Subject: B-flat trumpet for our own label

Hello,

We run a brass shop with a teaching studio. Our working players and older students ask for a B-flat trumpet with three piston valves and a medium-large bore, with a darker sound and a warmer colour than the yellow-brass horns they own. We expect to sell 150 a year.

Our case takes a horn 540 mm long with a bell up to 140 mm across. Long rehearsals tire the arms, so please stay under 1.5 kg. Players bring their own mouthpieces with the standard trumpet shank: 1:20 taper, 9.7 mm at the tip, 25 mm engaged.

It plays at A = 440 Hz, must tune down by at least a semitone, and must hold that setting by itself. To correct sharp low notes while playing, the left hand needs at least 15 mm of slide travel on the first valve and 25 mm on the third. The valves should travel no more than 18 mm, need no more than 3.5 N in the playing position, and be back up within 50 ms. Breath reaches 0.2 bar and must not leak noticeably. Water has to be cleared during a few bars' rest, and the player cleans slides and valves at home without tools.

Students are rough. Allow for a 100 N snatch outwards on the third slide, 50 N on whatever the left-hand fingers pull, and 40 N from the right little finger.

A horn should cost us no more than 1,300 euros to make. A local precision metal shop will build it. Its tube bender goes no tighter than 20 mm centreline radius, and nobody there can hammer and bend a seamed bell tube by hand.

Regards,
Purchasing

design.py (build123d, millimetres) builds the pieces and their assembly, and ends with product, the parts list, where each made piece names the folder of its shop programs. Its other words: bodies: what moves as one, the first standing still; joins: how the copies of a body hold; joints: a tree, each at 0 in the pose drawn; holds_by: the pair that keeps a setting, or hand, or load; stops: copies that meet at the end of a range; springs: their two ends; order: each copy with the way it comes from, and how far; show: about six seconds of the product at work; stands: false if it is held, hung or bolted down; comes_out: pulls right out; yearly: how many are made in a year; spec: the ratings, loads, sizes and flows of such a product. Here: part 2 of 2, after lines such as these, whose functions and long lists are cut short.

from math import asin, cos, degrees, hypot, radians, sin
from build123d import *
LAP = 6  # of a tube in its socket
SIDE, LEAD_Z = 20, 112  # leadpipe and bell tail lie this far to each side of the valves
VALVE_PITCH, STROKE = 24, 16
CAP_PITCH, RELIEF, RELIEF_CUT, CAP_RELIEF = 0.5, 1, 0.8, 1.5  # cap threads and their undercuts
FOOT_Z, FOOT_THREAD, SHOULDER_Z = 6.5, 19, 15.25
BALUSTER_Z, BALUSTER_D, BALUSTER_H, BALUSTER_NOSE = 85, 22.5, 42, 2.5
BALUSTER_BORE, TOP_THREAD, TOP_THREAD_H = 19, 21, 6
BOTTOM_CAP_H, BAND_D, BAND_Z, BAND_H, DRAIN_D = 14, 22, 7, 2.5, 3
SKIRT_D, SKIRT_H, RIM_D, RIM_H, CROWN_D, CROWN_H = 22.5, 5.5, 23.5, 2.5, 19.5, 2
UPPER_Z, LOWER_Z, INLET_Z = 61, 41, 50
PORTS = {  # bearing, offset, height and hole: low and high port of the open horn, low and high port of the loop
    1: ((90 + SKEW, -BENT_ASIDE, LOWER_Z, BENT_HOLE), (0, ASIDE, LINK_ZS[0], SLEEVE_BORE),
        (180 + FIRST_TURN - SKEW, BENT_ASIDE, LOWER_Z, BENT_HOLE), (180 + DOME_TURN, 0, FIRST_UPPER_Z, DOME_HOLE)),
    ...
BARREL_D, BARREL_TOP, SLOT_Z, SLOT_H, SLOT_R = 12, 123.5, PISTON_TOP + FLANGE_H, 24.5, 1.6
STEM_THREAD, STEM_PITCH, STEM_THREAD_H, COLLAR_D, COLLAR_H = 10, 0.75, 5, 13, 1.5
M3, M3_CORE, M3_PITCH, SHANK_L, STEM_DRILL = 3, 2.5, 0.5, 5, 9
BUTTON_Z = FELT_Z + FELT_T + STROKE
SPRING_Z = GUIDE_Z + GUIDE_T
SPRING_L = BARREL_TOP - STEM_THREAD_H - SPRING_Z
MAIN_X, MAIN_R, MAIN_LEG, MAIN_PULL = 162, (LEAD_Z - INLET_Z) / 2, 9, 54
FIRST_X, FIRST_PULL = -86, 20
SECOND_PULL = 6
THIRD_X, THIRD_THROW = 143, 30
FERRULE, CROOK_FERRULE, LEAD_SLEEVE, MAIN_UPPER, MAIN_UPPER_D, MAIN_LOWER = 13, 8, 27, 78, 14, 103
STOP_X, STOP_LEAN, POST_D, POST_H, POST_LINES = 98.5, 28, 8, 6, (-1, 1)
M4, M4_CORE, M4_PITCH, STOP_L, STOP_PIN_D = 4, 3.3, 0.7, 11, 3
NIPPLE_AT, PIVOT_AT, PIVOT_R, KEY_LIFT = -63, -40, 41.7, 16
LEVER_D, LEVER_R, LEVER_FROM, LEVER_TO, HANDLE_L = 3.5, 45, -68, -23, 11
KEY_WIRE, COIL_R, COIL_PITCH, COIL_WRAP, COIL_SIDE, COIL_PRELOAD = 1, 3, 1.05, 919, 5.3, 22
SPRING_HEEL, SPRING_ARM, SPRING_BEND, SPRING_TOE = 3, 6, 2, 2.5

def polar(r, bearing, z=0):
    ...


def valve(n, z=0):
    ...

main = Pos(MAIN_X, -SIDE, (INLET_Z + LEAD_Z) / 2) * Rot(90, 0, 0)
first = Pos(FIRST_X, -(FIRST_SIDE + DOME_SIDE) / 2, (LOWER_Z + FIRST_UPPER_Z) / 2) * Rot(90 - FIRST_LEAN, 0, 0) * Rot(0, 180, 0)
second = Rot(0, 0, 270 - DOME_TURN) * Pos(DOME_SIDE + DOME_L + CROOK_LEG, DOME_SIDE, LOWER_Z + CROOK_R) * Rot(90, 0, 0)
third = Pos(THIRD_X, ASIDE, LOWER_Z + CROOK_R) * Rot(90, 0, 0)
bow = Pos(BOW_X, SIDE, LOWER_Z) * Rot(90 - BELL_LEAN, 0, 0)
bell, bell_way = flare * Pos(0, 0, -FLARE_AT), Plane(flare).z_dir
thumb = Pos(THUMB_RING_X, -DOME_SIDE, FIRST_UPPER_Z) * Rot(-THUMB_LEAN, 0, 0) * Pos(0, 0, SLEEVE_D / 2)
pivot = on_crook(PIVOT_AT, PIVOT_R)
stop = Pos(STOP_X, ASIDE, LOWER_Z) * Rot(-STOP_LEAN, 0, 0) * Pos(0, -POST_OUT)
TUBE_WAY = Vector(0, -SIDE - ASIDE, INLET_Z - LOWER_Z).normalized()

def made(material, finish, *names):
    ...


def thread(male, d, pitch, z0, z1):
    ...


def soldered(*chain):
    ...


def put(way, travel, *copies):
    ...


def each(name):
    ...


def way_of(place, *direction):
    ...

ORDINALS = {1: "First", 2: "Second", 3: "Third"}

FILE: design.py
FORE, AFT, LEFT, RIGHT, ABOVE, BELOW = (1, 0, 0), (-1, 0, 0), (0, 1, 0), (0, -1, 0), (0, 0, 1), (0, 0, -1)
SECOND_WAY = way_of(second, 1, 0, 0)

pieces = {
    **made("brass C360", "brass", "First casing", "Second casing", "Third casing", "Baluster", "Spacer", "Spring barrel"),
    **made("brass C360", "brass", "Top cap", "Bottom cap", "Stem", "Button", "Finger ring", "Thumb ring", "Thumb post", "Pull knob", "Stop post", "Stop screw", "Stop lug"),
    **made("brass C360", "brass", "Leadpipe brace", "First bell brace", "Third bell brace", "Tube brace", "Nipple", "Saddle", "Key hub", "Key cup"),
    **made("brass C260", "brass", "Link knuckle", "Straight knuckle", "Bent knuckle", "First knuckle", "Main crook", "Rim wire", "Rear brace", "Front brace", "Finger hook", "Ring foot", "Key lever"),
    **made("brass C260", "brass", "Receiver", "Leadpipe", "Domed knuckle", "Short domed knuckle", "Ferrule", "Crook ferrule", "Leadpipe sleeve"),
    **made("brass C260", "brass", "Main upper tube", "Main lower tube", "First upper tube", "First slide tube", "Third upper tube", "Third lower tube", "Third sleeve", "Slide bead"),
    **made("brass CC754S", "brass", "Crook"),
    **made("nickel silver", "nickel", "First piston", "Second piston", "Third piston", "Stub tube", "Long stub tube"),
    **made("nickel silver", "nickel", "Main inner tube", "First inner tube", "Short inner tube", "Second inner tube", "Third inner tube", "Long inner tube"),
    **made("phosphor bronze", "bronze", "First liners", "Second liners", "Third liners"),
    **made("copper", "copper", "Bell", "Right bell bow", "Left bell bow"),
    **made("stainless spring steel 301", "stainless steel", "Valve spring", "Key spring"),
    **made("acetal (POM)", "white plastic", "Guide"),
    **made("felt", "black felt", "Stem felt", "Cap felt"),
    **made("cork", "cork", "Cork"),
    "O-ring": {"bought": "ORING 18x1.5", "finish": "black rubber"},
    "Pivot screw": {"bought": "ISO7045 M2x16", "finish": "stainless steel"},
    "Key sleeve": {"bought": "rubber end cap 3 x 14", "material": "rubber", "finish": "black rubber", "grams": 0.3},
}
pieces["Bell"]["set"] = True
pieces["Key spring"]["flexible"] = True
for name in ORDINALS.values():
    pieces[f"{name} casing"]["threads"] = [thread(True, FOOT_THREAD, CAP_PITCH, FOOT_Z, SHOULDER_Z - 2 * RELIEF)]
pieces["Spring barrel"]["threads"] = [thread(False, STEM_THREAD, STEM_PITCH, BARREL_TOP, BARREL_TOP - STEM_THREAD_H - RELIEF)]
pieces["Baluster"]["threads"] = [thread(True, TOP_THREAD, CAP_PITCH, BALUSTER_H, BALUSTER_H - TOP_THREAD_H + RELIEF)]
pieces["Top cap"]["threads"] = [thread(False, TOP_THREAD, CAP_PITCH, 0, SKIRT_H - CAP_RELIEF)]
pieces["Bottom cap"]["threads"] = [thread(False, FOOT_THREAD, CAP_PITCH, BOTTOM_CAP_H, FOOT_Z + CAP_RELIEF)]
pieces["Stem"]["threads"] = [thread(True, STEM_THREAD, STEM_PITCH, -STEM_THREAD_H, -1.5 * RELIEF), thread(False, M3, M3_PITCH, BUTTON_Z - BARREL_TOP, BUTTON_Z - BARREL_TOP - SHANK_L - RELIEF)]
pieces["Button"]["threads"] = [thread(True, M3, M3_PITCH, -SHANK_L, -RELIEF)]
pieces["Stop post"]["threads"] = [thread(False, M4, M4_PITCH, -POST_H / 2, POST_H / 2)]
pieces["Stop screw"]["threads"] = [thread(True, M4, M4_PITCH, POST_H, RELIEF)]
AIR = {"of": "air", "bar": 0.2, "in": [-70, -SIDE, LEAD_Z], "out": [-100, SIDE + 1, LOWER_Z + 1], "bore": 8}

product = {
    "name": "B-flat trumpet with a copper bell",
    "yearly": 150,
    "stands": False,
    "pieces": pieces,
    "bodies": {
        "horn": [],
        **{f"valve {n}": [f"{name} piston-1", f"{name} liners-1", f"Spring barrel-{n}", f"Stem-{n}", f"Stem felt-{n}", f"Button-{n}"] for n, name in ORDINALS.items()},
        "main slide": ["Main crook-1", "Main upper tube-1", "Ferrule-2", "Main inner tube-2", "Nipple-1", "Saddle-1", "Pivot screw-1", "Key spring-1"],
        "water key": ["Key lever-1", "Key hub-1", "Key cup-1", "Cork-1", "Key sleeve-1"],
        "first slide": ["Crook-1", "Short inner tube-1", "Stub tube-1", "First upper tube-1", "Thumb post-1", "Thumb ring-1"],
        "second slide": ["Crook-2", "Second inner tube-1", "Second inner tube-2", "Pull knob-1"],
        "third slide": ["Crook-3", "Long stub tube-1", "Crook ferrule-1", "Third upper tube-1", "Slide bead-1", "Third sleeve-1", "Long inner tube-1", "Ring foot-1", "Finger ring-1", "Stop lug-1"],
    },
    "joins": [
        # The bell's seams are TIG butt welds
        ["Right bell bow-1", "Left bell bow-1", "weld"], ["Right bell bow-1", "Bell-1", "weld"], ["Left bell bow-1", "Bell-1", "weld"],
        *[join for middle in ("Spacer-1", "Spacer-2", "Link knuckle-1") for join in soldered("First casing-1", middle, "Second casing-1")],
        *[join for middle in ("Spacer-3", "Spacer-4", "Link knuckle-2") for join in soldered("Second casing-1", middle, "Third casing-1")],
        *[[f"{name} casing-1", f"Baluster-{n}", "solder"] for n, name in ORDINALS.items()],
        *[["First casing-1", knuckle, "solder"] for knuckle in ("Short domed knuckle-1", "First knuckle-1", "Bent knuckle-2")],
        *soldered("Domed knuckle-1", "Second casing-1", "Domed knuckle-2"),
        *[["Third casing-1", knuckle, "solder"] for knuckle in ("Straight knuckle-1", "Straight knuckle-2", "Bent knuckle-1")],
        *[join for n, name in ORDINALS.items() for join in soldered(f"{name} liners-1", f"{name} piston-1", f"Spring barrel-{n}")],
        *soldered("Third lower tube-1", "Stop post-1"),
        *soldered("Third upper tube-1", "Stop lug-1"),
        *soldered("Crook-2", "Pull knob-1"),
        *soldered("Key hub-1", "Key lever-1", "Key cup-1"),
        # Tubes, braces and fittings are soft-soldered
        *soldered("Short domed knuckle-1", "First inner tube-1"),
        *soldered("First knuckle-1", "First slide tube-1"),
        *soldered("Bent knuckle-2", "Ferrule-1", "Right bell bow-1"),
        *soldered("Ferrule-1", "Left bell bow-1"),
        *soldered("Bell-1", "Rim wire-1"),
        *soldered("Straight knuckle-1", "Third lower tube-1"),
        *soldered("Straight knuckle-2", "Ferrule-3", "Third inner tube-1"),
        *soldered("Bent knuckle-1", "Main lower tube-1", "Tube brace-1", "Third lower tube-1"),
        *soldered("Right bell bow-1", "Rear brace-1", "Receiver-1", "Leadpipe-1", "Leadpipe sleeve-1", "Front brace-1", "Right bell bow-1"),
        *soldered("Leadpipe-1", "Leadpipe brace-1", "Baluster-2"),
        *soldered("Baluster-1", "First bell brace-1", "Right bell bow-1", "Third bell brace-1", "Baluster-3"),
        *soldered("Finger hook-1", "Leadpipe sleeve-1", "Main inner tube-1"),
        *soldered("Main upper tube-1", "Main crook-1", "Ferrule-2", "Main inner tube-2"),
        *soldered("Nipple-1", "Main crook-1", "Saddle-1"),
        *soldered("Short inner tube-1", "Crook-1", "Stub tube-1", "First upper tube-1", "Thumb post-1", "Thumb ring-1"),
        *soldered("Second inner tube-1", "Crook-2", "Second inner tube-2"),
        *soldered("Third sleeve-1", "Long inner tube-1", "Crook-3", "Long stub tube-1", "Third upper tube-1", "Ring foot-1", "Finger ring-1"),
        *soldered("Long stub tube-1", "Crook ferrule-1"),
        *soldered("Slide bead-1", "Third upper tube-1"),
        # Soft parts go on after the heat and the lacquer
        *[[f"Cap felt-{n}", f"Top cap-{n}", "press"] for n in ORDINALS],
        ["Cork-1", "Key cup-1", "glue"],
        ["Key sleeve-1", "Key lever-1", "press"],
    ],

    "joints": [
        *[{"name": f"valve {n}", "type": "slide", "on": "horn", "moves": f"valve {n}", "at": list(valve(n, INLET_Z).position), "axis": list(BELOW), "range": [0, STROKE]} for n in ORDINALS],
        {"name": "tuning", "type": "slide", "on": "horn", "moves": "main slide", "at": list(main.position), "axis": list(FORE), "range": [0, MAIN_PULL], "comes_out": True,
         "holds_by": ["Main inner tube-2", "Main lower tube-1"]},
        {"name": "first throw", "type": "slide", "on": "horn", "moves": "first slide", "at": list(first.position), "axis": list(AFT), "range": [0, FIRST_PULL], "comes_out": True, "holds_by": "hand"},
        {"name": "second pull", "type": "slide", "on": "horn", "moves": "second slide", "at": list(second.position), "axis": SECOND_WAY, "range": [0, SECOND_PULL], "comes_out": True,
         "holds_by": ["Second inner tube-1", "Domed knuckle-1"]},
        # With the stop screw taken out, the third slide comes right out too
        {"name": "third throw", "type": "slide", "on": "horn", "moves": "third slide", "at": list(third.position), "axis": list(FORE), "range": [0, THIRD_THROW], "holds_by": "hand"},
        {"name": "drain", "type": "hinge", "on": "main slide", "moves": "water key", "at": list(pivot.position), "axis": list(RIGHT), "range": [0, KEY_LIFT]},
    ],
    "stops": [
        *[{"joint": f"valve {n}", "at": 0, "between": [f"Stem felt-{n}", f"Top cap-{n}"]} for n in ORDINALS],
        *[{"joint": f"valve {n}", "at": STROKE, "between": [f"Button-{n}", f"Cap felt-{n}"]} for n in ORDINALS],
        {"joint": "tuning", "at": 0, "between": ["Ferrule-2", "Main lower tube-1"]},
        {"joint": "first throw", "at": 0, "between": ["Crook-1", "First slide tube-1"]},
        {"joint": "second pull", "at": 0, "between": ["Crook-2", "Domed knuckle-1"]},
        {"joint": "third throw", "at": 0, "between": ["Third sleeve-1", "Third lower tube-1"]},
        {"joint": "third throw", "at": THIRD_THROW, "between": ["Stop lug-1", "Stop screw-1"]},
        {"joint": "drain", "at": 0, "between": ["Cork-1", "Nipple-1"]},
        {"joint": "drain", "at": KEY_LIFT, "between": ["Key sleeve-1", "Main crook-1"]},
    ],
    "springs": [
        *[{"copy": f"Valve spring-{n}", "from": ["horn", list(valve(n, SPRING_Z).position)], "to": [f"valve {n}", list(valve(n, SPRING_Z + SPRING_L).position)]} for n in ORDINALS],
        {"copy": "Key spring-1", "from": ["main slide", list((pivot * Pos(SPRING_HEEL, COIL_SIDE, -COIL_R)).position)], "to": ["water key", list((pivot * Pos(SPRING_ARM + SPRING_BEND, 0, 1)).position)]},
    ],
    "order": [
        {"put": ["Second casing-1"]},
        put(AFT, 10, "Spacer-1", "Spacer-2", "Link knuckle-1"), put(AFT, 10, "First casing-1"),
        put(FORE, 10, "Spacer-3", "Spacer-4", "Link knuckle-2"), put(FORE, 10, "Third casing-1"),
        put(ABOVE, 10, *each("Baluster")),
        put(FORE, 10, "Straight knuckle-1", "Straight knuckle-2"),
        put(polar(1, PORTS[3][1][0]), 20, "Bent knuckle-1"), put(polar(1, PORTS[1][0][0]), 20, "Bent knuckle-2"), put(polar(1, PORTS[1][2][0]), 20, "First knuckle-1"),
        put(AFT, 20, "Short domed knuckle-1"), put(SECOND_WAY, 25, "Domed knuckle-1", "Domed knuckle-2"),
        {"group": "stop", "steps": [{"put": ["Third lower tube-1"]}, put(way_of(stop, 0, -1, 0), 10, "Stop post-1")]},
        {"group": "bell", "steps": [{"put": ["Right bell bow-1"]}, put(way_of(bow, 0, 0, -1), 10, "Left bell bow-1"), put(bell_way, 10, "Rim wire-1"), put(bell_way, 60, "Bell-1")]},
        put(AFT, 20, "First inner tube-1", "First slide tube-1", "Ferrule-1"),
        put(FORE, 10, "@stop"), put(TUBE_WAY, 15, "Tube brace-1"), put(FORE, 60, "Ferrule-3", "Main lower tube-1"), put(FORE, 15, "Third inner tube-1"),
        put(LEFT, 10, "First bell brace-1", "Third bell brace-1"),
        {"put": ["@bell"], "path": [[LAP - FERRULE, 0, 0], [0, 60, 0]]},
        put(RIGHT, 10, "Rear brace-1", "Front brace-1", "Leadpipe brace-1"),
        {"group": "leadpipe", "steps": [{"put": ["Leadpipe-1"]}, put(AFT, 10, "Receiver-1"), put(FORE, 10, "Leadpipe sleeve-1"), put(FORE, 30, "Main inner tube-1"), put(ABOVE, 10, "Finger hook-1")]},
        put(RIGHT, 20, "@leadpipe"),
        {"group": "first slide", "steps": [{"put": ["Crook-1"]}, put(FORE, 10, "Short inner tube-1", "Stub tube-1"), put(FORE, 15, "First upper tube-1"),
                                           put(way_of(thumb, 0, 0, 1), 10, "Thumb post-1"), put(way_of(thumb, 0, 0, 1), 10, "Thumb ring-1")]},
        put(AFT, 50, "@first slide"),
        {"group": "second slide", "steps": [{"put": ["Crook-2"]}, put(way_of(second, 0, 0, -1), 10, "Pull knob-1"), put(way_of(second, -1, 0, 0), 10, "Second inner tube-1", "Second inner tube-2")]},
        put(SECOND_WAY, 20, "@second slide"),
        {"group": "lug", "steps": [{"put": ["Third upper tube-1"]}, put(way_of(stop, 0, 0, -1), 10, "Stop lug-1")]},
        {"group": "third slide", "steps": [{"put": ["Crook-3"]}, put(AFT, 10, "Long inner tube-1", "Long stub tube-1"), put(AFT, 105, "Third sleeve-1", "Crook ferrule-1"), put(AFT, 10, "@lug"),
                                           put(AFT, 10, "Slide bead-1"), put(ABOVE, 10, "Ring foot-1"), put(ABOVE, 10, "Finger ring-1")]},
        put(FORE, 100, "@third slide"), put(way_of(stop, 0, 0, -1), 20, "Stop screw-1"),
        {"group": "water key", "steps": [{"put": ["Key lever-1"]}, put(way_of(pivot, 0, 0, -1), 10, "Key hub-1"), put(polar(-1, NIPPLE_AT).rotate(Axis.X, 90), 10, "Key cup-1"),
                                         put(polar(-1, NIPPLE_AT).rotate(Axis.X, 90), 10, "Cork-1"), put(polar(1, LEVER_TO + 90).rotate(Axis.X, 90), 15, "Key sleeve-1"), put(RIGHT, 10, "Key spring-1")]},
        {"group": "main slide", "steps": [{"put": ["Main crook-1"]}, put(AFT, 10, "Main upper tube-1", "Ferrule-2"), put(AFT, 10, "Main inner tube-2"),
                                          put(way_of(pivot, 0, 0, 1), 10, "Nipple-1", "Saddle-1"), put(way_of(pivot, 0, 0, 1), 15, "@water key"), put(RIGHT, 20, "Pivot screw-1")]},
        put(FORE, 95, "@main slide"),
        put(BELOW, 15, *each("O-ring")), put(BELOW, 15, *each("Bottom cap")),
        *[step for n, name in ORDINALS.items() for step in (
            {"group": f"valve {n}", "steps": [{"put": [f"{name} piston-1"]}, put(BELOW, 60, f"{name} liners-1"), put(ABOVE, 10, f"Spring barrel-{n}"),
                                              put(LEFT, 20, f"Guide-{n}"), put(ABOVE, 40, f"Valve spring-{n}"), put(ABOVE, 10, f"Stem-{n}"), put(ABOVE, 25, f"Stem felt-{n}")]},
            put(ABOVE, 105, f"@valve {n}"))],
        put(ABOVE, 30, *each("Top cap")), put(ABOVE, 25, *each("Cap felt")), put(ABOVE, 10, *each("Button")),
    ],
    "show": [
        {"move": {"tuning": 10}, "seconds": 0.8},
        {"move": {"valve 1": STROKE, "valve 3": STROKE}, "seconds": 0.4},
        {"move": {"third throw": 20}, "seconds": 0.6},
        {"move": {"valve 2": STROKE, "valve 3": 0, "third throw": 0}, "seconds": 0.6},
        {"move": {"first throw": 10}, "seconds": 0.5},
        {"move": {"valve 2": 0, "first throw": 0}, "seconds": 0.5},
        {"move": {"valve 1": 0, "valve 2": STROKE, "valve 3": STROKE}, "seconds": 0.5},
        {"move": {"valve 2": 0, "valve 3": 0}, "seconds": 0.5},
        {"move": {"drain": KEY_LIFT}, "seconds": 0.6},
        {"move": {"drain": 0}, "seconds": 0.4},
        {"move": {"tuning": 0}, "seconds": 0.6},
    ],
    "spec": {
        "size": [490, None, None], "grams": 1250,
        "work": [{"drive": f"valve {n}", "by": "finger", "out": f"valve {n}", "travel": STROKE} for n in ORDINALS],
        "loads": [{"joint": "third throw", "newtons": 100}, {"on": "Finger hook-1", "newtons": 40, "way": list(AFT)},
                  *[{"on": ring, "newtons": 50, "way": list(FORE)} for ring in ("Finger ring-1", "Thumb ring-1")]],
        "flows": [{**AIR, "open": {}}, {**AIR, "open": {f"valve {n}": STROKE for n in ORDINALS}}],
    },
}
